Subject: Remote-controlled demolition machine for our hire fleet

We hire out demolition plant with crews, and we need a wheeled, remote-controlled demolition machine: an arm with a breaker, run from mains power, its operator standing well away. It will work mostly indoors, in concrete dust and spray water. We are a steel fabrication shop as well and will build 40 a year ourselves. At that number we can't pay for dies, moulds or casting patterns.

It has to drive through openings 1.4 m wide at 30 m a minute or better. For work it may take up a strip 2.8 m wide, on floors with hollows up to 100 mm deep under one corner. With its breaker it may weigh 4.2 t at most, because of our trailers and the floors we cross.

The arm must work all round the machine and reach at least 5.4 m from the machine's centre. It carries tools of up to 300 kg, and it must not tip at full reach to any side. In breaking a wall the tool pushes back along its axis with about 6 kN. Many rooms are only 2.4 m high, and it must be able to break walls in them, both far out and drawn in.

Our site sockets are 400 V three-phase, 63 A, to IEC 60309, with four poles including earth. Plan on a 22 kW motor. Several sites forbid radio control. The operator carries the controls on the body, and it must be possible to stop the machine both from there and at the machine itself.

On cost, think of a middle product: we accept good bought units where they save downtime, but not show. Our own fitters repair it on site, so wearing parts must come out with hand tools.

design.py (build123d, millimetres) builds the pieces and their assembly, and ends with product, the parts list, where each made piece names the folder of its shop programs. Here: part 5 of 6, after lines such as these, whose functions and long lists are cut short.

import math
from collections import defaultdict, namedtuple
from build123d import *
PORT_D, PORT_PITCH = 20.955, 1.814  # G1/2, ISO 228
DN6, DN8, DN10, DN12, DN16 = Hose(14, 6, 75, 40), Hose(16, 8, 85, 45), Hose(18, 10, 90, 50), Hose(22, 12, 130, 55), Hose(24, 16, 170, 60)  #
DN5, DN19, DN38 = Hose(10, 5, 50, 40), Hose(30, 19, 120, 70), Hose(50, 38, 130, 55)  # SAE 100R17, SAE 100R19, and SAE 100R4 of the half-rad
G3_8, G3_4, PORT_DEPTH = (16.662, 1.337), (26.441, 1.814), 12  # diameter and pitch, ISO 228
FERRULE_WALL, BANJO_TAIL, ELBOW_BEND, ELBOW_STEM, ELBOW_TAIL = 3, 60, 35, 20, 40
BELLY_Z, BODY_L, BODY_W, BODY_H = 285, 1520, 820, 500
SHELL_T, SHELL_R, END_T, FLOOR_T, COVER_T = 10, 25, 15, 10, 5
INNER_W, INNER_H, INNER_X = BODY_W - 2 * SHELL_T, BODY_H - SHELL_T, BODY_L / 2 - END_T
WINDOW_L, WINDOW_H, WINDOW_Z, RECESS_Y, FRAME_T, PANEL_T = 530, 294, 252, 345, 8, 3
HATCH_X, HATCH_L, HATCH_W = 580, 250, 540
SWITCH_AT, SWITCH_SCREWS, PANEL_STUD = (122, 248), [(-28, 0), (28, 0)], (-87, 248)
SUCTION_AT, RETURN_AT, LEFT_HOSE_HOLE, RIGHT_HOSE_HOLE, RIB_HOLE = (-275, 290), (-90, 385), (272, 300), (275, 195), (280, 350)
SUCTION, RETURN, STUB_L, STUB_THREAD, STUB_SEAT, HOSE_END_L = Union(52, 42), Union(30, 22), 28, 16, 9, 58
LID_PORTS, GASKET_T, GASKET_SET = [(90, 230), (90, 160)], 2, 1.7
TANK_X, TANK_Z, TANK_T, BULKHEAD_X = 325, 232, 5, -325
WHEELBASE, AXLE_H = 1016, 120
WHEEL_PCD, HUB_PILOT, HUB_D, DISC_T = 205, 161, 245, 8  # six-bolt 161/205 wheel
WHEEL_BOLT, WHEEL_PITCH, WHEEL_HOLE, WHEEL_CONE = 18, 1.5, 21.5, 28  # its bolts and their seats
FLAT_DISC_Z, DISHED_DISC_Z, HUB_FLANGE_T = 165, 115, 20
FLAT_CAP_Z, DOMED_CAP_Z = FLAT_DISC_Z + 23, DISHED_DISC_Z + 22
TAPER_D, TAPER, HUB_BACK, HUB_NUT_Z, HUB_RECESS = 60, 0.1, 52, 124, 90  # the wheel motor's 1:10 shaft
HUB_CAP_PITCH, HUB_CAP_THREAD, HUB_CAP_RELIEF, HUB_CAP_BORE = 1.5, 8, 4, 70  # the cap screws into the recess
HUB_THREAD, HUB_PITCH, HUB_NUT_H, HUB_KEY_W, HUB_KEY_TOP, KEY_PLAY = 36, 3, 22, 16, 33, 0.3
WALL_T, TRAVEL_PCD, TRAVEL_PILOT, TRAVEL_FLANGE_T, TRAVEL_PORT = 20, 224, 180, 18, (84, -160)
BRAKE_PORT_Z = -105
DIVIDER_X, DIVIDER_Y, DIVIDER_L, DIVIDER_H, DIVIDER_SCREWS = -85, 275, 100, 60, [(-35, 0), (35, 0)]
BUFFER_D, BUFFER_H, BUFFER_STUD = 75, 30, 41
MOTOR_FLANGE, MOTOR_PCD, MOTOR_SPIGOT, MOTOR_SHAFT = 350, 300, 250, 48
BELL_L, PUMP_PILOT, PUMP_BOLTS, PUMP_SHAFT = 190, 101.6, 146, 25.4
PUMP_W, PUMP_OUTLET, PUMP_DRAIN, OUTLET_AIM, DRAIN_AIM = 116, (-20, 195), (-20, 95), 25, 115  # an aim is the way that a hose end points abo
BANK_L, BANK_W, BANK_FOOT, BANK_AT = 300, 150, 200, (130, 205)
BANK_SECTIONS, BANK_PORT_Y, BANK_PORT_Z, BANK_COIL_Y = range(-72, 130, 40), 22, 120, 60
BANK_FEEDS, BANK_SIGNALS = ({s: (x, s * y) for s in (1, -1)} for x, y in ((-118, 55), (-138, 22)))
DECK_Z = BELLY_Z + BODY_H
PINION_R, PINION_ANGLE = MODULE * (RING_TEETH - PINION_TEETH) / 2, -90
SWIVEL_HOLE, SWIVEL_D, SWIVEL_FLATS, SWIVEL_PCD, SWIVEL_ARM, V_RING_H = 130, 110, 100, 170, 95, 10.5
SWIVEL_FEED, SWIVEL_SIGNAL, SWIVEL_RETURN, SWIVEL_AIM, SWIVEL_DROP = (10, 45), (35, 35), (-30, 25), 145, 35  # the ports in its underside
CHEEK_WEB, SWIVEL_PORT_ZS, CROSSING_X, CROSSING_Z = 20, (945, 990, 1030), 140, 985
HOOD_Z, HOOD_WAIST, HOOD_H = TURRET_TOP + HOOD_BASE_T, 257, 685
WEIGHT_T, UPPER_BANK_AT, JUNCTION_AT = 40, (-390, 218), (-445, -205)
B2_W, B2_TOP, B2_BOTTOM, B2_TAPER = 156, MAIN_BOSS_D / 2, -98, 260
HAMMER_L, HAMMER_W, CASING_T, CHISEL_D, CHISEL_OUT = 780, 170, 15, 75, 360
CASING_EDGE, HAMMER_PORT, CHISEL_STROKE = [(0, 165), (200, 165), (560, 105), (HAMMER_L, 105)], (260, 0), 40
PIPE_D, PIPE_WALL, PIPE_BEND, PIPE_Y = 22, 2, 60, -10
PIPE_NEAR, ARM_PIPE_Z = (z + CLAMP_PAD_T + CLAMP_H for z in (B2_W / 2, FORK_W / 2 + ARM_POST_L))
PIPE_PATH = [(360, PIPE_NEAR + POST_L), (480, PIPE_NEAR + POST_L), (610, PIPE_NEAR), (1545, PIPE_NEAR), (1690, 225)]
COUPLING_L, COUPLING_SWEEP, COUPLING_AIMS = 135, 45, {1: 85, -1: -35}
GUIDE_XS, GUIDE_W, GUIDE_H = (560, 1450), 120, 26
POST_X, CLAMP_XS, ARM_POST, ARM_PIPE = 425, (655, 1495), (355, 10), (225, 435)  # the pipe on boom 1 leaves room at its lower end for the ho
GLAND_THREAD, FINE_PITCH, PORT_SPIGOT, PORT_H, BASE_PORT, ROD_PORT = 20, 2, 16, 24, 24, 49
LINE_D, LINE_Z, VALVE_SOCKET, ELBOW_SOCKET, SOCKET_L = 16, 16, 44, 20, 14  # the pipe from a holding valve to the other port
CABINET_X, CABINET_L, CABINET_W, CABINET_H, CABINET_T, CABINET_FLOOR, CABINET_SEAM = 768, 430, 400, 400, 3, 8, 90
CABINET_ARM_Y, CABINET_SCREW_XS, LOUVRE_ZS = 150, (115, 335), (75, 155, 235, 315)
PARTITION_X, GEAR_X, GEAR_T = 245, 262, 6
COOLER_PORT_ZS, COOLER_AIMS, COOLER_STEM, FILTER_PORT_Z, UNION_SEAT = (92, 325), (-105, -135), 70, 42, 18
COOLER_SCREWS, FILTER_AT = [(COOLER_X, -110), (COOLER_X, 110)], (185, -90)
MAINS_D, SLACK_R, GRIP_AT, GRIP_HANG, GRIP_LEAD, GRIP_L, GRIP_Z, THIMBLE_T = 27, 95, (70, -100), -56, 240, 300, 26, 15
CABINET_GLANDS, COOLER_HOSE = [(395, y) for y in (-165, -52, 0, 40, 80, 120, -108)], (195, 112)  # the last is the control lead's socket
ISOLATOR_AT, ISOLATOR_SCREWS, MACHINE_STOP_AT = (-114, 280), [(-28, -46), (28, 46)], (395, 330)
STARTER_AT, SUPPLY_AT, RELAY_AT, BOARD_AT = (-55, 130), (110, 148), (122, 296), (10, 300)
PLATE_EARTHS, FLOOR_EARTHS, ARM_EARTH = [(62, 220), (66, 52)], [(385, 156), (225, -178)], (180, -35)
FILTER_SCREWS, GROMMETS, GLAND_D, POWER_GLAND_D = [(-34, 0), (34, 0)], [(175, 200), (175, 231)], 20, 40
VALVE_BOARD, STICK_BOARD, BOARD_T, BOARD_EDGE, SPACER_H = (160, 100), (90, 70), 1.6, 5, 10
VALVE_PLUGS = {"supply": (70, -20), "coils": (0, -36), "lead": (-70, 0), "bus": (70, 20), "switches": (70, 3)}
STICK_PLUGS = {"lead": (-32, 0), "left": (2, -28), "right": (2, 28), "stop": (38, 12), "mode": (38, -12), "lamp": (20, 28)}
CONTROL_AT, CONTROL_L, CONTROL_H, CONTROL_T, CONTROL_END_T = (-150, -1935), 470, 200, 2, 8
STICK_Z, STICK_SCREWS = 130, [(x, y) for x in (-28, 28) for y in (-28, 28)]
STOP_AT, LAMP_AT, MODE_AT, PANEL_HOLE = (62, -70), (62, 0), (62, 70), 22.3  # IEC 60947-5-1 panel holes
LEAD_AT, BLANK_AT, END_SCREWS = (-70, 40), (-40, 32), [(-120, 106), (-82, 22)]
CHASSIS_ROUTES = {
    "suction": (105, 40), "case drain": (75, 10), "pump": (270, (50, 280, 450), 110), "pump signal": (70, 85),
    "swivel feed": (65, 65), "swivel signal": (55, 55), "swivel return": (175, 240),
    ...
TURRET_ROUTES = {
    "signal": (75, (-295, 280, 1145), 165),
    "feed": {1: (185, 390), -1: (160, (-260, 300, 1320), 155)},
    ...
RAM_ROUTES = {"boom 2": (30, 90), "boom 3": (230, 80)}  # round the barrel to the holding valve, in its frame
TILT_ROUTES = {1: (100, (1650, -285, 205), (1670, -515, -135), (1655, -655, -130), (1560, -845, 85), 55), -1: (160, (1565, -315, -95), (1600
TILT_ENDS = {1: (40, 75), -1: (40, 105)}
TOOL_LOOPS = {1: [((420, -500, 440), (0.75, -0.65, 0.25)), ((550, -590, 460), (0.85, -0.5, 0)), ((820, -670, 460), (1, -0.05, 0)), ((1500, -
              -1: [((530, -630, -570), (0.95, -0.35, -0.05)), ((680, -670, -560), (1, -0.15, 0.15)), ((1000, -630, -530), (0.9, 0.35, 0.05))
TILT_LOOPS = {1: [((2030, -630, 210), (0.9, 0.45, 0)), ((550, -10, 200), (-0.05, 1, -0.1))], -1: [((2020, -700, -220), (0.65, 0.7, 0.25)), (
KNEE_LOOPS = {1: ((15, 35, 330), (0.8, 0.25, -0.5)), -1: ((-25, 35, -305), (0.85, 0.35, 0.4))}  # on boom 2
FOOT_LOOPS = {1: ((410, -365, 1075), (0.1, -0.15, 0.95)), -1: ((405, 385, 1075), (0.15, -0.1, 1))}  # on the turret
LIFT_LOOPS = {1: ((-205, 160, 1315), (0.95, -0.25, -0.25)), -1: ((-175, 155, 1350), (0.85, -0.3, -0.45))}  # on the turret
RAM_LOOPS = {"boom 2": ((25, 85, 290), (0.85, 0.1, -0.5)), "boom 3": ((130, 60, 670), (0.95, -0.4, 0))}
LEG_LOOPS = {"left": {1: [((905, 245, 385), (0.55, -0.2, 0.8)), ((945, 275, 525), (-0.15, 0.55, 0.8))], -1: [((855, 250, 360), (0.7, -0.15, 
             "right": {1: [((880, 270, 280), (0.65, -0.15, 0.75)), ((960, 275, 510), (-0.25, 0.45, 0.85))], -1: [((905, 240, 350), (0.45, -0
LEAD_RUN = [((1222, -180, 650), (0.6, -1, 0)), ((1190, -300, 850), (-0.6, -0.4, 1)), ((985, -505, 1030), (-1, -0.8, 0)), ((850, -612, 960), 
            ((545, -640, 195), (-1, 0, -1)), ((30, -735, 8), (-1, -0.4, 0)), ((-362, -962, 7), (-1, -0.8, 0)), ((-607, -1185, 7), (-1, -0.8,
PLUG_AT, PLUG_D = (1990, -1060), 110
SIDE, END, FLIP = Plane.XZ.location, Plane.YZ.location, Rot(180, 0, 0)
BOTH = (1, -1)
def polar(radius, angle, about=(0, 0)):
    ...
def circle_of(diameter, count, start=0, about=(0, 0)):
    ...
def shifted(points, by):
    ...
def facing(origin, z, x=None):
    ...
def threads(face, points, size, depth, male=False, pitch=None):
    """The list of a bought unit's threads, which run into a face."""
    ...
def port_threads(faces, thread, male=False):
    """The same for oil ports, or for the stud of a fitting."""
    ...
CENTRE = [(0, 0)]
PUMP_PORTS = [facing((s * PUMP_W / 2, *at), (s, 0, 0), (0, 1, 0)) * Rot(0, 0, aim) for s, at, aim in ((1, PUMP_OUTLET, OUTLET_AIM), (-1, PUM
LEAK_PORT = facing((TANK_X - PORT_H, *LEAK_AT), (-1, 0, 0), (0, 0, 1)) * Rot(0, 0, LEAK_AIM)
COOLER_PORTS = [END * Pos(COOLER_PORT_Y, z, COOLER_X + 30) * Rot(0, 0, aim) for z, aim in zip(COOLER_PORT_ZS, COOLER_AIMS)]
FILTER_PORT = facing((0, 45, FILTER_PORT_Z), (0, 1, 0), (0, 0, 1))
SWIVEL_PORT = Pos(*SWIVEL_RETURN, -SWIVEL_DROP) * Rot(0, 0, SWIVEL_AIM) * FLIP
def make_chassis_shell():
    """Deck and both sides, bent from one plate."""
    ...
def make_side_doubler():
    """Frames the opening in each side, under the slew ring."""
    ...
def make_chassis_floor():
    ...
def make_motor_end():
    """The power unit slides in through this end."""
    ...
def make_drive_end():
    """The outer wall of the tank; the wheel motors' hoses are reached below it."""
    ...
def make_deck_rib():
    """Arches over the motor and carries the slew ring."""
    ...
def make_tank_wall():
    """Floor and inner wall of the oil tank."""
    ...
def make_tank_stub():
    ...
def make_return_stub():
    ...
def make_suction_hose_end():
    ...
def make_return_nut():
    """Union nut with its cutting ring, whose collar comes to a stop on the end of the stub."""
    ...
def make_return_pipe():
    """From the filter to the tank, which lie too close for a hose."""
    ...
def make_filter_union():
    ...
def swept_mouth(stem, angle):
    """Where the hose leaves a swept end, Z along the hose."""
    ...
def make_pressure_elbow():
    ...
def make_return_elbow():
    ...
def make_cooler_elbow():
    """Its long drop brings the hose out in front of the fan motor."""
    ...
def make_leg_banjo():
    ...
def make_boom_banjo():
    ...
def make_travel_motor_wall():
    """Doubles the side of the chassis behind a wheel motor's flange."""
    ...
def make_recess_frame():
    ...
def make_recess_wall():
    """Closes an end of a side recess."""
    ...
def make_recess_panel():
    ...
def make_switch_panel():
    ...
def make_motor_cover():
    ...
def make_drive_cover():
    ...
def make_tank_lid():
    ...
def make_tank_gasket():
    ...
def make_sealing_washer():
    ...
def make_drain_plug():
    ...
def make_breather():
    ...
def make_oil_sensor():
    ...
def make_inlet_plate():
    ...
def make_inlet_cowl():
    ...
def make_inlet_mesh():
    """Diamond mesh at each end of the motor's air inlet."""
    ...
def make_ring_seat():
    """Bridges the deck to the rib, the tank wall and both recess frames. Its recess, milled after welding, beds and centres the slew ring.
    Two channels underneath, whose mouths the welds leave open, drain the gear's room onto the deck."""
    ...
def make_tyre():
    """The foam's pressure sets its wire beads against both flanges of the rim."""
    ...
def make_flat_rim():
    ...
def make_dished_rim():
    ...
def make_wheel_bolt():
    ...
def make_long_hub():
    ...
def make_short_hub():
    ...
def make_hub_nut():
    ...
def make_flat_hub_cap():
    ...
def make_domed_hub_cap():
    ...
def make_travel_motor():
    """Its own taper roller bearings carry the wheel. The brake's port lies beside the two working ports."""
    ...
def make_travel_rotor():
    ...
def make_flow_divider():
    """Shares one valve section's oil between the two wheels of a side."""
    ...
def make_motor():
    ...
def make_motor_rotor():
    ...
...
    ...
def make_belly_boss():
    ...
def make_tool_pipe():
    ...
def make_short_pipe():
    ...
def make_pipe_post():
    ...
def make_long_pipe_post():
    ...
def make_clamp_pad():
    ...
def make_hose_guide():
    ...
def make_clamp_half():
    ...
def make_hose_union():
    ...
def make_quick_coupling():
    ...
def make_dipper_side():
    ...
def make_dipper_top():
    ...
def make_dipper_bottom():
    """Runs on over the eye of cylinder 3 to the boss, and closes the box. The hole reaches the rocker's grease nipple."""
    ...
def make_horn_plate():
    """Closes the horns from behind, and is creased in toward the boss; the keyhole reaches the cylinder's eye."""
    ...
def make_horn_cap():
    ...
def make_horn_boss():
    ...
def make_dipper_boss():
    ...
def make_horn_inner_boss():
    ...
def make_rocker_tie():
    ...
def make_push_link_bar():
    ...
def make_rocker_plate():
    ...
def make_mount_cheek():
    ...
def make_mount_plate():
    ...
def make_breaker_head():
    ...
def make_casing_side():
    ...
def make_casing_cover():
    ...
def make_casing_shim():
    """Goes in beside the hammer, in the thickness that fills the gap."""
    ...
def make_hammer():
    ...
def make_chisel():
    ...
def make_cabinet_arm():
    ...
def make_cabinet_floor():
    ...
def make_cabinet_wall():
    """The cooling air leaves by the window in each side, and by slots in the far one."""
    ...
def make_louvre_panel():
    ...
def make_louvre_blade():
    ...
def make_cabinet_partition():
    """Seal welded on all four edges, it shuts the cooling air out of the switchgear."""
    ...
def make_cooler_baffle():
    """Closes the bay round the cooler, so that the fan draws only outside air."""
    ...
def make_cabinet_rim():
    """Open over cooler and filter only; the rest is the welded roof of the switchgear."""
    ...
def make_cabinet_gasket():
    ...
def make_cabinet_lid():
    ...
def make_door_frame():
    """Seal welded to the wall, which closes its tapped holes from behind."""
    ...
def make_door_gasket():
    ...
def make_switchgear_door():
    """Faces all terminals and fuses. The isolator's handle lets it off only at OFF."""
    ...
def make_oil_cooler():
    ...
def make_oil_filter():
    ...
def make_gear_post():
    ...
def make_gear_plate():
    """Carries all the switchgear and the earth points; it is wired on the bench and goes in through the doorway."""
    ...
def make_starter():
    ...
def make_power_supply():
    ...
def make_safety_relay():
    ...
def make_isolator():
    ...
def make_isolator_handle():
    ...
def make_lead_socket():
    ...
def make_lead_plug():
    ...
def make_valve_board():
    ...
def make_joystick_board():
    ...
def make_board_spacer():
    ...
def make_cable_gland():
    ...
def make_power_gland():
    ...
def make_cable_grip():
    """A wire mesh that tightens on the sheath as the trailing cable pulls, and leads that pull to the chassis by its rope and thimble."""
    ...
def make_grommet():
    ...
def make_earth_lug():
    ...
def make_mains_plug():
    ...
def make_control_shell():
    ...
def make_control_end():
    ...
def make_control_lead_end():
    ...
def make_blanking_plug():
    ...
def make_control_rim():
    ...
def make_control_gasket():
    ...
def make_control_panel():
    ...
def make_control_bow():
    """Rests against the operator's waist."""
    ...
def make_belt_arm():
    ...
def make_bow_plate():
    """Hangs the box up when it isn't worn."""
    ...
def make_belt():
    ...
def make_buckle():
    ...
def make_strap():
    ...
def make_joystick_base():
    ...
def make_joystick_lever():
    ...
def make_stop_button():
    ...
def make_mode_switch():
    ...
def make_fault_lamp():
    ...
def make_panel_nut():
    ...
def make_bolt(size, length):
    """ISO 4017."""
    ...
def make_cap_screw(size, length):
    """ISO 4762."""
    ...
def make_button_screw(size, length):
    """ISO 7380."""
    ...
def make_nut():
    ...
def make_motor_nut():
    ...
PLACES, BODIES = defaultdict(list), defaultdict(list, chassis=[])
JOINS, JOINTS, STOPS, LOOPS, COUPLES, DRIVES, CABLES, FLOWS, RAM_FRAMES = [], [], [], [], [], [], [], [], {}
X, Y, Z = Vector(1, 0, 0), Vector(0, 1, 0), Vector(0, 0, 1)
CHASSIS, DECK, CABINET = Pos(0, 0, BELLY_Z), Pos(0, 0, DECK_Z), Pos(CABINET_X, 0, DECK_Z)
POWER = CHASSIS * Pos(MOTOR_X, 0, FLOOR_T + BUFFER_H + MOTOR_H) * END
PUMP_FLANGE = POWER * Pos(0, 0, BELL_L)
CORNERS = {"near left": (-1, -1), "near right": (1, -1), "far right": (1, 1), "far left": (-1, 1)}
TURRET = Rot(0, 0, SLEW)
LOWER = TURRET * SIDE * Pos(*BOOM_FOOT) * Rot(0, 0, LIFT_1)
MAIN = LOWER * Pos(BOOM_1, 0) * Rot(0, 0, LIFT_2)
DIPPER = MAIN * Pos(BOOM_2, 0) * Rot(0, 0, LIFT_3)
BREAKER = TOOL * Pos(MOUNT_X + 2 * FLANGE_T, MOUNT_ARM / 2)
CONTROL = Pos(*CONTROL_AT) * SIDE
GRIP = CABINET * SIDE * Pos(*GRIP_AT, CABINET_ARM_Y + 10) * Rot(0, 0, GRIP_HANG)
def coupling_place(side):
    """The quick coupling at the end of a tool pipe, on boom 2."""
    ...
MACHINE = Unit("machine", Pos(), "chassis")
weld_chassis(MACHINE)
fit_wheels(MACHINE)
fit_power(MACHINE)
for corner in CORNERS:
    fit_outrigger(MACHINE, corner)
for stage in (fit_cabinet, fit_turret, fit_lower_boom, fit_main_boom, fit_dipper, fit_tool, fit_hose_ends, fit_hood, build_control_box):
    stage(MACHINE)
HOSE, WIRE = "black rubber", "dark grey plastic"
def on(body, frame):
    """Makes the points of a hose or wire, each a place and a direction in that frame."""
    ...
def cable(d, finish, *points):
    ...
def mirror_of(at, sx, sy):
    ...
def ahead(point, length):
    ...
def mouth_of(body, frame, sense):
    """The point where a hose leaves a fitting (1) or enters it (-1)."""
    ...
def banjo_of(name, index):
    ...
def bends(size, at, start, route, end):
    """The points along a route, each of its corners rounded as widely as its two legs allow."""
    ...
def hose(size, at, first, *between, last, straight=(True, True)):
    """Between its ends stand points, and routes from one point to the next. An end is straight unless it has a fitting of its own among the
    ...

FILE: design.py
def run_chassis_hoses():
    c, pump, bank = on("chassis", CHASSIS), on("chassis", Pos(0, 0, POWER.position.Z)), on("chassis", CHASSIS * Pos(*BANK_AT, FLOOR_T))
    routes, swivel, inside = CHASSIS_ROUTES, BODY_H - SWIVEL_DROP, CABINET * Pos(0, 0, CABINET_FLOOR)
    top = lambda at, direction: bank((*at, BANK_PORT_Z), direction)
    port = lambda section, k: top((BANK_SECTIONS[section], k * BANK_PORT_Y), Z)
    elbow = lambda place, sense, stem=ELBOW_STEM: mouth_of("chassis", place * swept_mouth(stem, 90), sense)
    union = lambda place, sense: mouth_of("chassis", place * facing((-ELBOW_SOCKET - SOCKET_L, 0, LINE_Z), -X), sense)
    outlet, drain = (PUMP_FLANGE * place for place in PUMP_PORTS)
    cooler_in, cooler_out = (inside * place for place in COOLER_PORTS)
    hose(DN38, c, c((TANK_X - STUB_L - HOSE_END_L, *SUCTION_AT), -X), routes["suction"], last=pump((97, -PUMP_W / 2, 20), Y), straight=(False, True))  # tank to pump
    hose(DN12, c, elbow(outlet, 1), routes["pump"], last=top(BANK_FEEDS[1], -Z), straight=(False, True))  # pump to lower bank
    hose(DN12, c, top(BANK_FEEDS[-1], Z), routes["swivel feed"], last=c((*SWIVEL_FEED, swivel), Z))  # pressure to swivel
    hose(DN16, c, elbow(DECK * SWIVEL_PORT, 1), routes["swivel return"], last=bank((-BANK_L / 2, 15, 30), X), straight=(False, True))  # return from the swivel to the lower bank
    hose(DN5, c, c((*SWIVEL_SIGNAL, swivel), -Z), routes["swivel signal"], last=top(BANK_SIGNALS[1], -Z))  # load signal from the swivel to the lower bank's shuttle
    hose(DN5, c, top(BANK_SIGNALS[-1], Z), routes["pump signal"], last=pump((190, 30, 95), -Y))  # load signal to the pump's regulator
    hose(DN8, c, union(drain, 1), routes["case drain"], last=union(CHASSIS * LEAK_PORT, -1))  # pump case to tank
    hose(DN16, c, bank((BANK_L / 2 - 2.5, -45, 50), X), routes["cooler"], last=elbow(cooler_in, -1, COOLER_STEM), straight=(True, False))  # lower bank to cooler
    hose(DN16, c, elbow(cooler_out, 1, COOLER_STEM), routes["filter"], last=elbow(inside * Pos(*FILTER_AT) * FILTER_PORT, -1), straight=(False, False))  # cooler to filter
    divider = lambda x, y, z: (DIVIDER_X + x, DIVIDER_Y + y, FLOOR_T + z)
    for k in BOTH:
        for name, section, sy in (("far divider", 5, 1), ("near divider", 4, -1)):
            hose(DN8, c, port(section, k), routes[name][k], last=mirror_of(c, 1, sy)(divider(16 * k, 20, DIVIDER_H), -Z))
    for section, name in enumerate(("far right", "near right", "near left", "far left")):
        (sx, sy), end = CORNERS[name], name.split()[1]
        side, corner, swing = mirror_of(c, 1, sy), mirror_of(c, sx, sy), mirror_of(on(f"{name} swing", CHASSIS), sx, sy)
        motor = lambda y, z: corner((WHEELBASE / 2 - TRAVEL_PORT[0], BODY_W / 2 + y, AXLE_H + z), X)
        hose(DN5, side, side(divider(40 * sx, 20, DIVIDER_H), Z), routes[f"{end} brakes"], last=motor(BRAKE_PORT_Z, 0))  # the divider's shuttle to a wheel brake
        y, z = RIGHT_HOSE_HOLE if sx > 0 else LEFT_HOSE_HOLE
        for k in BOTH:
            hose(DN8, side, side(divider(sx * DIVIDER_L / 2, 22, 39 + 11 * k), X * sx), routes[f"{end} wheels"][k], last=motor(TRAVEL_PORT[1], 17 * k))  # wheel motor
            low, high = LEG_LOOPS[end][k]
            hole = corner((INNER_X + END_T / 2, y + 9 * k, z), (1, 0, 0.25))
            hose(DN6, c, port(section, k), routes[name][k], hole, corner(*low), swing(*high), last=banjo_of(name, k > 0), straight=(True, False))  # outrigger


def run_boom_hoses():
    t, lower, main, dipper, tool = on("slew", TURRET), on("boom 1", LOWER), on("boom 2", MAIN), on("boom 3", DIPPER), on("tool", BREAKER)
    routes, bank = TURRET_ROUTES, on("slew", TURRET * Pos(*UPPER_BANK_AT, HOOD_Z + BANK_PORT_Z))
    port = lambda section, s: bank((BANK_SECTIONS[section], -s * BANK_PORT_Y), Z)
    swivel_port = lambda k: t((0, SWIVEL_FLATS / 2, SWIVEL_PORT_ZS[k]), Y)
    hose(DN5, t, swivel_port(0), routes["signal"], last=bank(BANK_SIGNALS[1], -Z))  # load signal of the upper bank
    for s in BOTH:
        hose(DN12, t, swivel_port(1 if s > 0 else 2), routes["feed"][s], last=bank(BANK_FEEDS[s], -Z))  # swivel to upper bank
        hose(DN10, t, port(0, s), routes["boom 1"][s], t(*LIFT_LOOPS[s]), last=banjo_of("boom 1", s > 0), straight=(True, False))
        hose(DN6, t, port(1, s), routes["slew"][s], last=t((-75, -PINION_R + 18 * s, 1134), X))  # slew motor
        for section, name in enumerate(("boom 3", "tool", "boom 2")):  # those for the right side cross in front of the swivel; all curl round the pivot of boom 1
            z, y, side = s * (255 + 26 * section), B2_BOTTOM - 11, s * (12 + 19 * section)
            steps = [routes[name][s], t((395, -z, 1020), (1, 0, 1.5)), *[lower((x, ARM_POST[1] - 26, z), X) for x in (150, ARM_POST[0])], main((0, 10, z), (1, 0.3, -0.15 * s)), main((330, y - 20, 1.4 * side + s * 85), (1, 0, -0.8 * s))]
            steps += [main((GUIDE_XS[0] + x, y, side), X) for x in (-40, 20)] + [main((GUIDE_XS[1] + 20, y, side), X)] * (name != "boom 2")
            if name == "tool":
                low, high = TILT_LOOPS[s]
                steps += [*bends(DN10, main, steps[-1], TILT_ROUTES[s], main(*low)), main(*low), on("tool barrel", DIPPER)(*high), TILT_ENDS[s]]
                banjo = banjo_of(name, s > 0)
            else:
                toward = s if name == "boom 2" else -s
                ram, banjo = mirror_of(on(f"{name} barrel", RAM_FRAMES[name]), 1, toward), banjo_of(name, toward < 0)
                steps += [ram(*RAM_LOOPS[name]), *bends(DN10, ram, ram(*RAM_LOOPS[name]), RAM_ROUTES[name], banjo)]
            hose(DN10, t, port(section + 2, s), *steps, last=banjo, straight=(True, False))
        near, far = (lower((x, ARM_POST[1], s * ARM_PIPE_Z), X) for x in (ARM_PIPE[0] - 95, ARM_PIPE[1] + 95))
        hose(DN19, t, port(5, s), routes["breaker"][s], t(*FOOT_LOOPS[s]), last=near, straight=(True, False))  # breaker lines, DN19 all the way
        cable(32, HOSE, far, main(*KNEE_LOOPS[s]), main((PIPE_PATH[0][0] - 95, PIPE_Y, s * PIPE_PATH[0][1]), X))
        coupling = mouth_of("boom 2", MAIN * coupling_place(s) * swept_mouth(COUPLING_L, COUPLING_SWEEP), 1)
        hammer = tool((*HAMMER_PORT, s * HAMMER_W / 2), -Z * s)
        cable(28, HOSE, coupling, *[dipper(*p) for p in TOOL_LOOPS[s]], ahead(hammer, -DN19.end), hammer)

def run_wires():
    c, box, floor, hand, t = on("chassis", CHASSIS), on("chassis", CABINET), on("chassis", Pos()), on("chassis", CONTROL), on("slew", TURRET)
    face, end = GEAR_X + GEAR_T, BODY_L / 2
    board_face = face + SPACER_H + BOARD_T
    plug = lambda name, toward=X: box((board_face, *shifted([VALVE_PLUGS[name]], BOARD_AT)[0]), toward)
    junction = on("slew", TURRET * Pos(*JUNCTION_AT, HOOD_Z))
    upper_plug = lambda name, toward: junction((*VALVE_PLUGS[name], 8 + SPACER_H + BOARD_T), toward)
    stick_plug = lambda name: hand((-SPACER_H - BOARD_T, CONTROL_H / 2 + STICK_PLUGS[name][0], -STICK_PLUGS[name][1]), X)
    gland_of = lambda k: [box((*CABINET_GLANDS[k], 20), -Z), box((*CABINET_GLANDS[k], -35), -Z)]
    duct = lambda y, z: [c((end + 40, y, z), -X), c((400, y, z), -X)]
    isolator, grip = on("chassis", CABINET * Pos(face, *ISOLATOR_AT)), on("chassis", GRIP)
    slack = [box((366, -188, -111), (-0.7, -0.55, -0.7))] + [grip((*polar(SLACK_R, -90 - turn, (GRIP_LEAD, SLACK_R)), GRIP_Z + turn / 10), (*polar(1, -turn), -0.06)) for turn in range(440, 0, -55)]
    trailing = [floor((1365, -235, 14), (1, -0.9, 0)), floor((1470, -450, 14), (0.4, -1, 0)), floor((1765, -865, 14), (1, -1, 0)), floor((*PLUG_AT, PLUG_D / 2), (1, -1, 0))]
    cable(MAINS_D, HOSE, isolator((64, -16, -40), (0.5, -0.3, -1)), *gland_of(0), *slack, *[grip((x, 0, GRIP_Z), X) for x in (GRIP_LEAD, GRIP_LEAD + GRIP_L)], *trailing)  # mains, H07RN-F 4G16, with a slack turn between gland and grip
    arch = [isolator((x, 24, z), (z - 40, 0, 84 - x)) for x, z in (polar(56, angle, (84, 40)) for angle in range(180, -1, -45))]
    cable(16, WIRE, *arch, box((face + 50, STARTER_AT[0] - 28, STARTER_AT[1] + 57.5), (-0.7, 0, -1)))  # its four cores on to the starter
    cable(24, WIRE, box((face + 100, CABINET_GLANDS[1][1], 145), (1, 0, -1)), *gland_of(1), *duct(-26, 72), c((230, -120, 70), (-1, -0.7, 0)), c((-120, -230, 300), (-1, 0, 1)), c((-270, -75, 412), Y))  # motor, 7G6 with a thermistor pair
    cable(12, WIRE, plug("coils"), *gland_of(2), *duct(28, 65), c((BANK_AT[0] + 142, BANK_AT[1] - BANK_COIL_Y, 135), -X))  # lower valve coils
    cable(10, WIRE, plug("bus"), *gland_of(3), *duct(0, 62), c((240, -95, 190), (-0.5, 0, 1)), c((20, -25, BODY_H - 35), Z))  # to the slip rings
    for name, y in (("supply", -4), ("bus", 4)):
        cable(7, WIRE, t((-42, 2 * y, DECK_Z + 310), -X), t((-155 - y, -93, CROSSING_Z), (-0.3, -1, 0)), junction((125, 18 + y, 40), -X), junction((94, 18 + y, 40), -X), upper_plug(name, -Z))  # from the slip rings
    cable(10, WIRE, upper_plug("coils", Z), junction((94, -18, 40), X), junction((125, -18, 40), X), *[t((-185, y, CROSSING_Z), Y) for y in (-110, 110)], t((UPPER_BANK_AT[0] + 142, UPPER_BANK_AT[1] - BANK_COIL_Y, HOOD_Z + 125), -X))  # upper valve coils
    cable(8, WIRE, plug("switches"), box((392, 85, 230), (0, 0.2, -1)), *gland_of(5), c((1040, 215, 380), -X), c((790, 230, 505), (-1, 0, 0.7)), c((HATCH_X + LID_PORTS[1][0] + 9, LID_PORTS[1][1], BODY_H + 24), -X))  # oil sensor
    cable(8, WIRE, box((face + 100, *RELAY_AT), X), *gland_of(4), *duct(-28, 100), c((250, -150, 130), (-1, -1, 0.6)), c((SWITCH_AT[0], -270, SWITCH_AT[1]), -Y), c((SWITCH_AT[0], -RECESS_Y - PANEL_T, SWITCH_AT[1]), -Y))  # control switch
    cable(6, WIRE, box((face + 50, STARTER_AT[0] + 84.5, 150), Y), box((face + 50, SUPPLY_AT[0] - 33, 150), Y))  # 400 V to the 24 V supply
    cable(6, WIRE, box((face + 70, 125, SUPPLY_AT[1] + 62), Z), box((face + 70, 125, RELAY_AT[1] - 47), Z))  # 24 V to the stop relay
    cable(6, WIRE, box((face + 50, RELAY_AT[0] - 22.5, 280), -Y), plug("supply", -X))  # valve supply
    cable(5, WIRE, plug("supply"), box((face + 55, 10, STARTER_AT[1] + 57.5), -Z))  # contactor coils, by way of the run relay
    cable(5, WIRE, box((MACHINE_STOP_AT[0], CABINET_W / 2 - 50, MACHINE_STOP_AT[1]), -Y), box((face + 100, RELAY_AT[0], MACHINE_STOP_AT[1]), -X))  # the machine's stop button
    cable(6, WIRE, box((face + 50, SUPPLY_AT[0] + 33, 185), Y), box((face + 5, *GROMMETS[0]), -X), box((225, *GROMMETS[0]), -X), box((146, 40, 188), -Y))  # fan
    cable(6, WIRE, box((FILTER_AT[0] + 28, FILTER_AT[1] + 45, 60), Y), box((225, *GROMMETS[1]), X), box((face + 5, *GROMMETS[1]), X), box((face + 40, 90, GROMMETS[1][1]), -Y), plug("switches", -X))  # filter switch
    mains, plate, inner, outer, arm = shifted([*PLATE_EARTHS, *FLOOR_EARTHS, ARM_EARTH], (-22, 0))
    cable(5, "green plastic", box((face + 14, STARTER_AT[0] + 66, STARTER_AT[1] + 57.5), Z), box((face + 4, *mains), Y))  # earth of mains and motor cable
    cable(5, "green plastic", box((face + 4, *plate), -Y), box((face + 26, 22, 46), (1, 0, -0.4)), box((face + 50, 50, 36), Y), box((face + 72, 130, 26), (0.1, 1, 0)), box((*inner, CABINET_FLOOR + 4), X))  # earth of the cabinet
    cable(5, "green plastic", box((*outer, -4), -X), box((135, -174, -18), -Z), box((arm[0], -CABINET_ARM_Y - 14, arm[1]), X))  # earth of the chassis
    lead = [floor(*p) for p in LEAD_RUN]
    cable(10, WIRE, plug("lead"), box((408, -70, 210), (0.1, -0.3, -1)), box((*CABINET_GLANDS[-1], 10), -Z))  # to the control lead's socket
    cable(12, HOSE, box((*CABINET_GLANDS[-1], -74), -Z), *lead, hand((*LEAD_AT, -CONTROL_L / 2 - 30), Z), hand((*LEAD_AT, -CONTROL_L / 2 + 15), Z), stick_plug("lead"))  # control lead
    for name, s in (("left", 1), ("right", -1)):
        cable(5, WIRE, hand((-45, CONTROL_H / 2, s * (STICK_Z - 35)), -Z * s), stick_plug(name))  # joysticks, 7 cores
    for name, (y, z) in (("stop", STOP_AT), ("mode", MODE_AT)):
        cable(4, WIRE, hand((PANEL_T - 50, CONTROL_H / 2 + y, z), -X), hand((-85, 135, z / 2), Z * -z), stick_plug(name))  # stop button, mode switch
    cable(4, WIRE, hand((PANEL_T - 50, CONTROL_H / 2 + LAMP_AT[0], LAMP_AT[1]), -X), hand((-72, 142, -14), (0, -1, -0.6)), stick_plug("lamp"))  # fault lamp, 2 x 0.25 mm2


run_chassis_hoses()
run_boom_hoses()
run_wires()

# ---------------------------------------------------------------- the product

S355, S690, S235, CRMO, SHAFT = "structural steel S355", "structural steel S690QL", "mild steel S235", "alloy steel 42CrMo4", "hardened shaft steel"
GEAR_STEEL, BRONZE, ALU, NBR = "case-hardening steel 16MnCr5", "phosphor bronze", "aluminium 5052-H32", "rubber NBR"
YELLOW, GREY, DARK_GREY, BLACK = "#eb9c0c paint", "#73777e paint", "#45484d paint", "#17181a paint"
ZINC, RUBBER, BLACK_PLASTIC, LEATHER = "zinc steel", "black rubber", "black plastic", "#38271f paint"
TRAVEL_MOTOR = "orbital wheel motor 800 cm3 with spring-applied brake, release port G1/4 and internal case drain, 16.5 MPa, taper shaft 60 with key, 40 kN wheel load"
MAIN_MOTOR = "induction motor IEC 180 B35, 400 V 22 kW 41 A, 1470 rpm, with thermistors"
PUMP = "load-sensing axial piston pump 45 cm3, SAE B flange, 1 in shaft, 16.5 MPa"
SLEW_RING = "four-point ball slewing bearing 700 mm with lip seals, two grease ports and induction-hardened internal gear, module 6, 80 teeth"
SLEW_DRIVE = "slew drive: orbital motor 125 cm3 with cross-port relief valves 16.5 MPa, delayed spring-applied brake and 4.2:1 planetary gearbox"
SWIVEL = "oil swivel, 4 passages, with 6 slip rings 24 V 10 A"
HAMMER = "hydraulic hammer 600 J, 60 l/min, with moil point 75 mm"
JOYSTICK = "two-axis joystick 5 V, spring-centred, two opposed tracks 0.5 to 4.5 V on each axis, with thumb button"
WAIST_BELT = "leather waist belt 40 mm with frame buckle"


def placed(name, piece):
    return [place * piece for place in PLACES[name]]


def made(folder, material, finish, tapped=None):
    return {"folder": folder, "material": material, "finish": finish} | ({"threads": tapped} if tapped else {})


def bought(name, finish=None, grams=None, tapped=None, **more):
    return {key: value for key, value in {"bought": name, "finish": finish, "grams": grams, "threads": tapped, **more}.items() if value}


if __name__ == "__main__":
    assembly = Compound(children=[
        *placed("Chassis shell", make_chassis_shell()),  # Chassis shell
        *placed("Side doubler", make_side_doubler()),  # Side doubler
        *placed("Chassis floor", make_chassis_floor()),  # Chassis floor
        *placed("Motor end", make_motor_end()),  # Motor end
        *placed("Drive end", make_drive_end()),  # Drive end
        *placed("Deck rib", make_deck_rib()),  # Deck rib
        *placed("Tank wall", make_tank_wall()),  # Tank wall
        *placed("Tank stub", make_tank_stub()),  # Tank stub
        *placed("Return stub", make_return_stub()),  # Return stub
        *placed("Suction hose end", make_suction_hose_end()),  # Suction hose end
        *placed("Return nut", make_return_nut()),  # Return nut
        *placed("Return pipe", make_return_pipe()),  # Return pipe
        *placed("Filter union", make_filter_union()),  # Filter union
        *placed("Pressure elbow", make_pressure_elbow()),  # Pressure elbow
        *placed("Return elbow", make_return_elbow()),  # Return elbow
        *placed("Cooler elbow", make_cooler_elbow()),  # Cooler elbow
        *placed("Leg banjo", make_leg_banjo()),  # Leg banjo
        *placed("Boom banjo", make_boom_banjo()),  # Boom banjo
        *placed("Travel motor wall", make_travel_motor_wall()),  # Travel motor wall
        *placed("Recess frame", make_recess_frame()),  # Recess frame
        *placed("Recess wall", make_recess_wall()),  # Recess wall
        *placed("Recess panel", make_recess_panel()),  # Recess panel
        *placed("Switch panel", make_switch_panel()),  # Switch panel
        *placed("Motor cover", make_motor_cover()),  # Motor cover
        *placed("Drive cover", make_drive_cover()),  # Drive cover
        *placed("Tank lid", make_tank_lid()),  # Tank lid
        *placed("Tank gasket", make_tank_gasket()),  # Tank gasket
        *placed("Sealing washer", make_sealing_washer()),  # Sealing washer
        *placed("Drain plug", make_drain_plug()),  # Drain plug
        *placed("Breather", make_breather()),  # Breather
        *placed("Oil sensor", make_oil_sensor()),  # Oil sensor
        *placed("Inlet plate", make_inlet_plate()),  # Inlet plate
        *placed("Inlet cowl", make_inlet_cowl()),  # Inlet cowl
        *placed("Inlet mesh", make_inlet_mesh()),  # Inlet mesh
        *placed("Ring seat", make_ring_seat()),  # Ring seat
        *placed("Tyre", make_tyre()),  # Tyre
        *placed("Flat rim", make_flat_rim()),  # Flat rim
        *placed("Dished rim", make_dished_rim()),  # Dished rim
        *placed("Long hub", make_long_hub()),  # Long hub
        *placed("Short hub", make_short_hub()),  # Short hub
        *placed("Hub nut", make_hub_nut()),  # Hub nut
        *placed("Flat hub cap", make_flat_hub_cap()),  # Flat hub cap
        *placed("Domed hub cap", make_domed_hub_cap()),  # Domed hub cap
        *placed("Wheel bolt", make_wheel_bolt()),  # Wheel bolt
        *placed("End washer", make_end_washer()),  # End washer
        *placed("Travel motor", make_travel_motor()),  # Travel motor
        *placed("Travel rotor", make_travel_rotor()),  # Travel rotor
        *placed("Flow divider", make_flow_divider()),  # Flow divider
        *placed("Motor", make_motor()),  # Motor
        *placed("Motor rotor", make_motor_rotor()),  # Motor rotor
        *placed("Motor buffer", make_motor_buffer()),  # Motor buffer
        *placed("Bell housing", make_bell_housing()),  # Bell housing
        *placed("Coupling", make_coupling()),  # Coupling
        *placed("Pump", make_pump()),  # Pump
        *placed("Pump rotor", make_pump_rotor()),  # Pump rotor
        *placed("Valve bank", make_valve_bank()),  # Valve bank
        *placed("Control switch", make_control_switch()),  # Control switch
        *placed("Circlip", make_circlip()),  # Circlip
        *placed("Keeper", make_keeper()),  # Keeper
        *placed("Kingpin keeper", make_keeper()),  # Kingpin keeper
        *placed("Main pin", make_main_pin()),  # Main pin
        *placed("Long ram pin", make_long_ram_pin()),  # Long ram pin
        *placed("Lift pin", make_lift_pin()),  # Lift pin
        *placed("Anchor pin", make_anchor_pin()),  # Anchor pin
        *placed("Belly pin", make_belly_pin()),  # Belly pin
        *placed("Dipper pin", make_dipper_pin()),  # Dipper pin
        *placed("Horn pin", make_horn_pin()),  # Horn pin
        *placed("Tool pin", make_tool_pin()),  # Tool pin
        *placed("Bracket pin", make_bracket_pin()),  # Bracket pin
        *placed("Leg pin", make_leg_pin()),  # Leg pin
        *placed("Hinge pin", make_hinge_pin()),  # Hinge pin
        *placed("Kingpin", make_kingpin()),  # Kingpin
        *placed("Main bush", make_main_bush()),  # Main bush
        *placed("Small bush", make_small_bush()),  # Small bush
        *placed("Small eye bush", make_small_eye_bush()),  # Small eye bush
        *placed("Large eye bush", make_large_eye_bush()),  # Large eye bush
        *placed("Lift eye bush", make_lift_eye_bush()),  # Lift eye bush
        *placed("Pivot shim", make_pivot_shim()),  # Pivot shim
        *placed("Kingpin shim", make_kingpin_shim()),  # Kingpin shim
        *placed("Small shim", make_small_shim()),  # Small shim
        *placed("Clip shim", make_clip_shim()),  # Clip shim
        *placed("Dust seal", make_dust_seal()),  # Dust seal
        *placed("Main boss", make_main_boss()),  # Main boss
        *placed("Tool boss", make_tool_boss()),  # Tool boss
        *placed("Leg boss", make_leg_boss()),  # Leg boss
        *placed("Grease nipple", make_grease_nipple()),  # Grease nipple
        *placed("Small eye", make_small_eye()),  # Small eye
        *placed("Wide eye", make_wide_eye()),  # Wide eye
        *placed("Large eye", make_large_eye()),  # Large eye
        *placed("Lift eye", make_lift_eye()),  # Lift eye
        *placed("Piston nut 27", make_piston_nut_27()),  # Piston nut 27
        *placed("O ring 27", make_o_ring_27()),  # O ring 27
        *placed("Piston nut 36", make_piston_nut_36()),  # Piston nut 36
        *placed("O ring 36", make_o_ring_36()),  # O ring 36
        *placed("Piston nut 52", make_piston_nut_52()),  # Piston nut 52
        *placed("O ring 52", make_o_ring_52()),  # O ring 52
        *placed("Leg barrel", make_leg_barrel()),  # Leg barrel
        *placed("Leg gland", make_leg_gland()),  # Leg gland
        *placed("Leg rod", make_leg_rod()),  # Leg rod
        *placed("Leg pipe", make_leg_pipe()),  # Leg pipe
        *placed("Rod seal 40", make_rod_seal_40()),  # Rod seal 40
        *placed("Rod guide 40", make_rod_guide_40()),  # Rod guide 40
        *placed("Wiper 40", make_wiper_40()),  # Wiper 40
        *placed("Cap 80", make_cap_80()),  # Cap 80
        *placed("Piston 80", make_piston_80()),  # Piston 80
        *placed("Piston seal 80", make_piston_seal_80()),  # Piston seal 80
        *placed("Guide ring 80", make_guide_ring_80()),  # Guide ring 80
        *placed("O ring 80", make_o_ring_80()),  # O ring 80
        *placed("Backup ring 80", make_backup_ring_80()),  # Backup ring 80
        *placed("Lift barrel", make_lift_barrel()),  # Lift barrel
        *placed("Lift gland", make_lift_gland()),  # Lift gland
        *placed("Lift rod", make_lift_rod()),  # Lift rod
        *placed("Lift pipe", make_lift_pipe()),  # Lift pipe
        *placed("Rod seal 70", make_rod_seal_70()),  # Rod seal 70
        *placed("Rod guide 70", make_rod_guide_70()),  # Rod guide 70
        *placed("Wiper 70", make_wiper_70()),  # Wiper 70
        *placed("Cap 140", make_cap_140()),  # Cap 140
        *placed("Piston 140", make_piston_140()),  # Piston 140
        *placed("Piston seal 140", make_piston_seal_140()),  # Piston seal 140
        *placed("Guide ring 140", make_guide_ring_140()),  # Guide ring 140
        *placed("O ring 140", make_o_ring_140()),  # O ring 140
        *placed("Backup ring 140", make_backup_ring_140()),  # Backup ring 140
        *placed("Reach barrel", make_reach_barrel()),  # Reach barrel
        *placed("Reach gland", make_reach_gland()),  # Reach gland
        *placed("Reach rod", make_reach_rod()),  # Reach rod
        *placed("Reach pipe", make_reach_pipe()),  # Reach pipe
        *placed("Rod seal 60", make_rod_seal_60()),  # Rod seal 60
        *placed("Rod guide 60", make_rod_guide_60()),  # Rod guide 60
        *placed("Wiper 60", make_wiper_60()),  # Wiper 60
        *placed("Cap 110", make_cap_110()),  # Cap 110
        *placed("Piston 110", make_piston_110()),  # Piston 110
        *placed("Piston seal 110", make_piston_seal_110()),  # Piston seal 110
        *placed("Guide ring 110", make_guide_ring_110()),  # Guide ring 110
        *placed("O ring 110", make_o_ring_110()),  # O ring 110
        *placed("Backup ring 110", make_backup_ring_110()),  # Backup ring 110
        *placed("Dipper barrel", make_dipper_barrel()),  # Dipper barrel
        *placed("Dipper gland", make_dipper_gland()),  # Dipper gland
        *placed("Dipper rod", make_dipper_rod()),  # Dipper rod
        *placed("Dipper pipe", make_dipper_pipe()),  # Dipper pipe
        *placed("Rod seal 50", make_rod_seal_50()),  # Rod seal 50
        *placed("Rod guide 50", make_rod_guide_50()),  # Rod guide 50
        *placed("Wiper 50", make_wiper_50()),  # Wiper 50
        *placed("Cap 90", make_cap_90()),  # Cap 90
        *placed("Piston 90", make_piston_90()),  # Piston 90
        *placed("Piston seal 90", make_piston_seal_90()),  # Piston seal 90
        *placed("Guide ring 90", make_guide_ring_90()),  # Guide ring 90
        *placed("O ring 90", make_o_ring_90()),  # O ring 90
        *placed("Backup ring 90", make_backup_ring_90()),  # Backup ring 90
        *placed("Tilt barrel", make_tilt_barrel()),  # Tilt barrel
        *placed("Tilt gland", make_tilt_gland()),  # Tilt gland
        *placed("Tilt rod", make_tilt_rod()),  # Tilt rod
        *placed("Tilt pipe", make_tilt_pipe()),  # Tilt pipe
        *placed("Rod seal 45", make_rod_seal_45()),  # Rod seal 45
        *placed("Rod guide 45", make_rod_guide_45()),  # Rod guide 45
        *placed("Wiper 45", make_wiper_45()),  # Wiper 45
        *placed("Port boss", make_port_boss()),  # Port boss
        *placed("Check valve", make_check_valve()),  # Check valve
        *placed("Relief valve", make_relief_valve()),  # Relief valve
        *placed("Holding valve", make_holding_valve()),  # Holding valve
        *placed("Port elbow", make_port_elbow()),  # Port elbow
        *placed("Chassis lug", make_chassis_lug()),  # Chassis lug
        *placed("Chassis quadrant", make_chassis_quadrant()),  # Chassis quadrant
        *placed("Bracket lug", make_bracket_lug()),  # Bracket lug
        *placed("Bracket arm", make_bracket_arm()),  # Bracket arm
        *placed("Stop pin", make_stop_pin()),  # Stop pin
        *placed("Lock pin", make_lock_pin()),  # Lock pin
        *placed("Bracket cheek", make_bracket_cheek()),  # Bracket cheek
        *placed("Bracket back", make_bracket_back()),  # Bracket back
        *placed("Bracket rib", make_bracket_rib()),  # Bracket rib
        *placed("Ram guard", make_ram_guard()),  # Ram guard
        *placed("Lashing eye", make_lashing_eye()),  # Lashing eye
        *placed("Hinge boss", make_hinge_boss()),  # Hinge boss
        *placed("Bracket boss", make_bracket_boss()),  # Bracket boss
        *placed("Leg eye boss", make_leg_eye_boss()),  # Leg eye boss
        *placed("Leg cheek", make_leg_cheek()),  # Leg cheek
        *placed("Leg top", make_leg_top()),  # Leg top
        *placed("Leg bottom", make_leg_bottom()),  # Leg bottom
        *placed("Foot plate", make_foot_plate()),  # Foot plate
        *placed("Foot pad", make_foot_pad()),  # Foot pad
        *placed("Slew inner ring", make_slew_inner_ring()),  # Slew inner ring
        *placed("Slew outer ring", make_slew_outer_ring()),  # Slew outer ring
        *placed("Slew pinion", make_slew_pinion()),  # Slew pinion
        *placed("Slew drive", make_slew_drive()),  # Slew drive
        *placed("Slew shaft", make_slew_shaft()),  # Slew shaft
        *placed("Swivel spindle", make_swivel_spindle()),  # Swivel spindle
        *placed("Swivel sleeve", make_swivel_sleeve()),  # Swivel sleeve
        *placed("Swivel seal", make_swivel_seal()),  # Swivel seal
        *placed("Fork block", make_fork_block()),  # Fork block
        *placed("Torque fork", make_torque_fork()),  # Torque fork
        *placed("Turret plate", make_turret_plate()),  # Turret plate
        *placed("Drive seat", make_drive_seat()),  # Drive seat
        *placed("Ring skirt", make_ring_skirt()),  # Ring skirt
        *placed("Turret cheek", make_turret_cheek()),  # Turret cheek
        *placed("Cheek tie", make_cheek_tie()),  # Cheek tie
        *placed("Anchor boss", make_anchor_boss()),  # Anchor boss
        *placed("Hood base", make_hood_base()),  # Hood base
        *placed("Counterweight", make_counterweight()),  # Counterweight
        *placed("Side weight", make_side_weight()),  # Side weight
        *placed("Hood back", make_hood_back()),  # Hood back
        *placed("Hood left", make_hood_left()),  # Hood left
        *placed("Hood right", make_hood_right()),  # Hood right
        *placed("Hood top", make_hood_top()),  # Hood top
        *placed("Junction box", make_junction_box()),  # Junction box
        *placed("Junction lid", make_junction_lid()),  # Junction lid
        *placed("Lower boom side", make_lower_boom_side()),  # Lower boom side
        *placed("Lower boom ear", make_lower_boom_ear()),  # Lower boom ear
        *placed("Lower boom web", make_lower_boom_web()),  # Lower boom web
        *placed("Lower boom back", make_lower_boom_back()),  # Lower boom back
        *placed("Lower boom front", make_lower_boom_front()),  # Lower boom front
        *placed("Lower boom bulkhead", make_lower_boom_bulkhead()),  # Lower boom bulkhead
        *placed("Lower boom boss", make_lower_boom_boss()),  # Lower boom boss
        *placed("Lift boss", make_lift_boss()),  # Lift boss
        *placed("Main boom right", make_main_boom_right()),  # Main boom right
        *placed("Main boom left", make_main_boom_left()),  # Main boom left
        *placed("Main boom top", make_main_boom_top()),  # Main boom top
        *placed("Main boom bottom", make_main_boom_bottom()),  # Main boom bottom
        *placed("Boom strap", make_boom_strap()),  # Boom strap
        *placed("Main boom bulkhead", make_main_boom_bulkhead()),  # Main boom bulkhead
        *placed("Fork web", make_fork_web()),  # Fork web
        *placed("Fork ear", make_fork_ear()),  # Fork ear
        *placed("Belly plate", make_belly_plate()),  # Belly plate
        *placed("Belly boss", make_belly_boss()),  # Belly boss
        *placed("Tool pipe", make_tool_pipe()),  # Tool pipe
        *placed("Short pipe", make_short_pipe()),  # Short pipe
        *placed("Pipe post", make_pipe_post()),  # Pipe post
        *placed("Long pipe post", make_long_pipe_post()),  # Long pipe post
        *placed("Clamp pad", make_clamp_pad()),  # Clamp pad
        *placed("Hose guide", make_hose_guide()),  # Hose guide
        *placed("Clamp half", make_clamp_half()),  # Clamp half
        *placed("Hose union", make_hose_union()),  # Hose union
        *placed("Quick coupling", make_quick_coupling()),  # Quick coupling
        *placed("Dipper side", make_dipper_side()),  # Dipper side
        *placed("Dipper top", make_dipper_top()),  # Dipper top
        *placed("Dipper bottom", make_dipper_bottom()),  # Dipper bottom
        *placed("Horn plate", make_horn_plate()),  # Horn plate
        *placed("Horn cap", make_horn_cap()),  # Horn cap
        *placed("Horn boss", make_horn_boss()),  # Horn boss

        *placed("Dipper boss", make_dipper_boss()),  # Dipper boss
        *placed("Horn inner boss", make_horn_inner_boss()),  # Horn inner boss
        *placed("Rocker tie", make_rocker_tie()),  # Rocker tie
        *placed("Push link bar", make_push_link_bar()),  # Push link bar
        *placed("Rocker plate", make_rocker_plate()),  # Rocker plate
        *placed("Mount cheek", make_mount_cheek()),  # Mount cheek
        *placed("Mount plate", make_mount_plate()),  # Mount plate
        *placed("Breaker head", make_breaker_head()),  # Breaker head
        *placed("Casing side", make_casing_side()),  # Casing side
        *placed("Casing cover", make_casing_cover()),  # Casing cover
        *placed("Casing shim", make_casing_shim()),  # Casing shim
        *placed("Hammer", make_hammer()),  # Hammer
        *placed("Chisel", make_chisel()),  # Chisel
        *placed("Cabinet arm", make_cabinet_arm()),  # Cabinet arm
        *placed("Cabinet floor", make_cabinet_floor()),  # Cabinet floor
        *placed("Cabinet wall", make_cabinet_wall()),  # Cabinet wall
        *placed("Louvre panel", make_louvre_panel()),  # Louvre panel
        *placed("Louvre blade", make_louvre_blade()),  # Louvre blade
        *placed("Cabinet partition", make_cabinet_partition()),  # Cabinet partition
        *placed("Cooler baffle", make_cooler_baffle()),  # Cooler baffle
        *placed("Cabinet rim", make_cabinet_rim()),  # Cabinet rim
        *placed("Cabinet gasket", make_cabinet_gasket()),  # Cabinet gasket
        *placed("Cabinet lid", make_cabinet_lid()),  # Cabinet lid
        *placed("Door frame", make_door_frame()),  # Door frame
        *placed("Door gasket", make_door_gasket()),  # Door gasket
        *placed("Switchgear door", make_switchgear_door()),  # Switchgear door
        *placed("Oil cooler", make_oil_cooler()),  # Oil cooler
        *placed("Oil filter", make_oil_filter()),  # Oil filter
        *placed("Gear post", make_gear_post()),  # Gear post
        *placed("Gear plate", make_gear_plate()),  # Gear plate
        *placed("Starter", make_starter()),  # Starter
        *placed("Power supply", make_power_supply()),  # Power supply
        *placed("Safety relay", make_safety_relay()),  # Safety relay
        *placed("Isolator", make_isolator()),  # Isolator
        *placed("Isolator handle", make_isolator_handle()),  # Isolator handle
        *placed("Lead socket", make_lead_socket()),  # Lead socket
        *placed("Lead plug", make_lead_plug()),  # Lead plug
        *placed("Valve board", make_valve_board()),  # Valve board
        *placed("Joystick board", make_joystick_board()),  # Joystick board
        *placed("Board spacer", make_board_spacer()),  # Board spacer
        *placed("Cable gland", make_cable_gland()),  # Cable gland
        *placed("Power gland", make_power_gland()),  # Power gland
        *placed("Cable grip", make_cable_grip()),  # Cable grip
        *placed("Grommet", make_grommet()),  # Grommet
        *placed("Earth lug", make_earth_lug()),  # Earth lug
        *placed("Mains plug", make_mains_plug()),  # Mains plug
        *placed("Control shell", make_control_shell()),  # Control shell
        *placed("Control end", make_control_end()),  # Control end
        *placed("Control lead end", make_control_lead_end()),  # Control lead end
        *placed("Blanking plug", make_blanking_plug()),  # Blanking plug
        *placed("Control rim", make_control_rim()),  # Control rim
        *placed("Control gasket", make_control_gasket()),  # Control gasket
        *placed("Control panel", make_control_panel()),  # Control panel
        *placed("Control bow", make_control_bow()),  # Control bow
        *placed("Belt arm", make_belt_arm()),  # Belt arm
        *placed("Bow plate", make_bow_plate()),  # Bow plate
        *placed("Belt", make_belt()),  # Belt
        *placed("Buckle", make_buckle()),  # Buckle
        *placed("Strap", make_strap()),  # Strap
        *placed("Joystick base", make_joystick_base()),  # Joystick base
        *placed("Joystick lever", make_joystick_lever()),  # Joystick lever
        *placed("Stop button", make_stop_button()),  # Stop button
        *placed("Mode switch", make_mode_switch()),  # Mode switch
        *placed("Fault lamp", make_fault_lamp()),  # Fault lamp
        *placed("Panel nut", make_panel_nut()),  # Panel nut
        *placed("Nut", make_nut()),  # Nut
        *placed("Motor nut", make_motor_nut()),  # Motor nut
        *placed("Bolt M8x16", make_bolt(8, 16)),  # Bolt M8x16
        *placed("Bolt M8x20", make_bolt(8, 20)),  # Bolt M8x20
        *placed("Bolt M10x20", make_bolt(10, 20)),  # Bolt M10x20
        *placed("Bolt M10x25", make_bolt(10, 25)),  # Bolt M10x25
        *placed("Bolt M12x20", make_bolt(12, 20)),  # Bolt M12x20
        *placed("Bolt M12x25", make_bolt(12, 25)),  # Bolt M12x25
        *placed("Bolt M12x35", make_bolt(12, 35)),  # Bolt M12x35
        *placed("Bolt M12x40", make_bolt(12, 40)),  # Bolt M12x40
        *placed("Bolt M16x40", make_bolt(16, 40)),  # Bolt M16x40
        *placed("Bolt M16x50", make_bolt(16, 50)),  # Bolt M16x50
        *placed("Bolt M16x65", make_bolt(16, 65)),  # Bolt M16x65
        *placed("Bolt M20x45", make_bolt(20, 45)),  # Bolt M20x45
        *placed("Button screw M8x12", make_button_screw(8, 12)),  # Button screw M8x12
        *placed("Button screw M8x16", make_button_screw(8, 16)),  # Button screw M8x16
        *placed("Button screw M10x20", make_button_screw(10, 20)),  # Button screw M10x20
        *placed("Cap screw M3x6", make_cap_screw(3, 6)),  # Cap screw M3x6
        *placed("Cap screw M4x10", make_cap_screw(4, 10)),  # Cap screw M4x10
        *placed("Cap screw M4x12", make_cap_screw(4, 12)),  # Cap screw M4x12
        *placed("Cap screw M6x10", make_cap_screw(6, 10)),  # Cap screw M6x10
        *placed("Cap screw M6x12", make_cap_screw(6, 12)),  # Cap screw M6x12
        *placed("Cap screw M6x16", make_cap_screw(6, 16)),  # Cap screw M6x16
        *placed("Cap screw M6x20", make_cap_screw(6, 20)),  # Cap screw M6x20
        *placed("Cap screw M6x45", make_cap_screw(6, 45)),  # Cap screw M6x45
        *placed("Cap screw M12x35", make_cap_screw(12, 35)),  # Cap screw M12x35
        *placed("Cap screw M16x40", make_cap_screw(16, 40)),  # Cap screw M16x40
        *placed("Cap screw M16x55", make_cap_screw(16, 55)),  # Cap screw M16x55
        *placed("Cap screw M16x70", make_cap_screw(16, 70)),  # Cap screw M16x70
    ])

    product = {
        "name": "Wheeled demolition robot",
        "yearly": 40,
        "pieces": {
            "Chassis shell": made("chassis_shell", S355, GREY),
            "Side doubler": made("side_doubler", S355, GREY),
            "Chassis floor": made("chassis_floor", S355, GREY),
            "Motor end": made("motor_end", S355, GREY),
            "Drive end": made("drive_end", S355, GREY),
            "Deck rib": made("deck_rib", S355, GREY),
            "Tank wall": made("tank_wall", S235, GREY),
            "Tank stub": made("tank_stub", S355, GREY, threads(Pos(0, 0, STUB_L), CENTRE, SUCTION.thread, STUB_THREAD, True, FINE_PITCH)),
            "Return stub": made("return_stub", S355, GREY, threads(Pos(0, 0, STUB_L), CENTRE, RETURN.thread, STUB_THREAD, True, FINE_PITCH)),
            "Suction hose end": bought("hose end DKOL 42L, M52 x 2, for hose DN38", ZINC, 650, threads(Pos(0, 0, 1), CENTRE, SUCTION.thread, STUB_THREAD - 1, False, FINE_PITCH)),
            "Return nut": bought("union nut 22L, M30 x 2, with cutting ring, ISO 8434-1", ZINC, 95, threads(Pos(), CENTRE, RETURN.thread, STUB_THREAD - 2, False, FINE_PITCH)),
            "Return pipe": made("return_pipe", S235, ZINC),
            "Filter union": bought("male stud union G3/4 to 22L with nut and cutting ring, ISO 8434-1", ZINC, 220, port_threads([Pos()], G3_4, True)),
            "Pressure elbow": bought("90 degree swept hose end for DN12 EN 857 2SC, with adaptor G3/4", ZINC, 340, port_threads([Pos()], G3_4, True)),
            "Return elbow": bought("90 degree swept hose end for DN16 EN 857 2SC, with adaptor G3/4", ZINC, 340, port_threads([Pos()], G3_4, True)),
            "Cooler elbow": bought("90 degree long-drop hose end for DN16 EN 857 2SC, with adaptor G3/4", ZINC, 380, port_threads([Pos()], G3_4, True)),
            "Leg banjo": bought("banjo hose end for DN6 EN 857 2SC, with hollow bolt G3/8", ZINC, 210, port_threads([Pos()], G3_8, True)),
            "Boom banjo": bought("banjo hose end for DN10 EN 857 2SC, with hollow bolt G3/8", ZINC, 230, port_threads([Pos()], G3_8, True)),
            "Travel motor wall": made("travel_motor_wall", S355, GREY),
            "Recess frame": made("recess_frame", S355, BLACK),
            "Recess wall": made("recess_wall", S235, BLACK),
            "Recess panel": made("recess_panel", S235, BLACK),
            "Switch panel": made("switch_panel", S235, BLACK),
            "Motor cover": made("motor_cover", S235, GREY),
            "Drive cover": made("drive_cover", S235, GREY),
            "Tank lid": made("tank_lid", S235, GREY),
            "Tank gasket": made("tank_gasket", NBR, RUBBER),
            "Sealing washer": bought("bonded seal M8, 8.7 x 14 x 1", ZINC, 1),
            "Drain plug": bought("drain plug DIN 910 G1/2 with sealing ring", ZINC, 70, threads(Pos(), CENTRE, PORT_D, 14, True, PORT_PITCH)),
            "Breather": bought("filler breather G1/2", BLACK_PLASTIC, 150, threads(Pos(), CENTRE, PORT_D, 12, True, PORT_PITCH)),
            "Oil sensor": bought("oil level and temperature switch G1/2, 24 V", "brass", 250, threads(Pos(), CENTRE, PORT_D, 12, True, PORT_PITCH)),
            "Inlet plate": made("inlet_plate", S235, GREY),
            "Inlet cowl": made("inlet_cowl", S235, GREY),
            "Inlet mesh": made("inlet_mesh", S235, GREY),
            "Ring seat": made("ring_seat", S355, GREY),
            "Tyre": bought("foam-filled industrial tyre 23 inch with wire beads, 584 x 170, for a 13 inch rim", RUBBER, 34000, material="rubber NR"),
            "Flat rim": bought("drop-centre steel rim 13 inch, flat disc, 6 x 205", YELLOW, 14000),
            "Dished rim": bought("drop-centre steel rim 13 inch, dished disc, 6 x 205", YELLOW, 14000),
            "Long hub": made("long_hub", S355, YELLOW, threads(Pos(0, 0, FLAT_CAP_Z), CENTRE, HUB_RECESS, HUB_CAP_THREAD, False, HUB_CAP_PITCH)),
            "Short hub": made("short_hub", S355, YELLOW, threads(Pos(0, 0, DOMED_CAP_Z), CENTRE, HUB_RECESS, HUB_CAP_THREAD, False, HUB_CAP_PITCH)),
            "Hub nut": bought("self-locking flange nut M36 x 3", ZINC, 340, threads(Pos(0, 0, HUB_NUT_H), CENTRE, HUB_THREAD, HUB_NUT_H, False, HUB_PITCH)),
            "Flat hub cap": bought("screw-in steel hub cap M90 x 1.5, flat", YELLOW, 920, threads(Pos(), CENTRE, HUB_RECESS, HUB_CAP_THREAD, True, HUB_CAP_PITCH)),
            "Domed hub cap": bought("screw-in steel hub cap M90 x 1.5, domed", YELLOW, 560, threads(Pos(), CENTRE, HUB_RECESS, HUB_CAP_THREAD, True, HUB_CAP_PITCH)),
            "Wheel bolt": bought("wheel bolt M18 x 1.5 x 28 with conical seat, 10.9", YELLOW, 110, threads(Pos(0, 0, -5), CENTRE, WHEEL_BOLT, DISC_T + HUB_FLANGE_T - 5, True, WHEEL_PITCH)),
            "End washer": made("end_washer", S235, ZINC),
            "Travel motor": bought(TRAVEL_MOTOR, BLACK, 32000),
            "Travel rotor": bought(TRAVEL_MOTOR, "steel", 11000, threads(Pos(0, 0, HUB_NUT_Z + HUB_NUT_H + 4), CENTRE, HUB_THREAD, HUB_NUT_H + 8, True, HUB_PITCH)),
            "Flow divider": bought("flow divider and combiner 50:50, 40 l/min, with brake release shuttle", ZINC, 2900, threads(FLIP, DIVIDER_SCREWS, 8, 14)),
            "Motor": bought(MAIN_MOTOR, "#3d5a78 paint", 118000),
            "Motor rotor": bought(MAIN_MOTOR, "steel", 47000),
            "Motor buffer": bought("bonded rubber-steel buffer 75 x 30, stud and tapped hole M12", RUBBER, 380, threads(Pos(0, 0, BUFFER_H + BUFFER_STUD), CENTRE, 12, BUFFER_STUD, True) + threads(FLIP, CENTRE, 12, 13)),
            "Bell housing": bought("bell housing 350, IEC 180 to SAE B", "aluminium", 6500, threads(Pos(0, 0, BELL_L), circle_of(PUMP_BOLTS, 2), 12, 22) + threads(FLIP, circle_of(MOTOR_PCD, 4, 45), 16, 26), material="aluminium A356"),
            "Coupling": bought("jaw coupling size 42 with spider, bores 48 and 25.4", "steel", 4200),
            "Pump": bought(PUMP, BLACK, 19000, port_threads(PUMP_PORTS[:1], G3_4) + port_threads(PUMP_PORTS[1:], (PORT_D, PORT_PITCH))),
            "Pump rotor": bought(PUMP, "steel", 5000),
            "Valve bank": bought("load-sensing proportional valve bank, 6 sections, 100 l/min, relief 16.5 MPa, coils 24 V 0.8 A", "blackened steel", 27000),
            "Control switch": bought("rotary control switch 24 V 10 A in a metal case", "aluminium", 300, threads(FLIP, SWITCH_SCREWS, 4, 10)),
            "Circlip": bought("circlip DIN 471 40 x 1.75", "blackened steel", 6, material="spring steel", flexible=True),
            "Keeper": made("keeper", S355, YELLOW),
            "Kingpin keeper": made("keeper", S355, GREY),
            "Main pin": made("main_pin", SHAFT, "steel"),
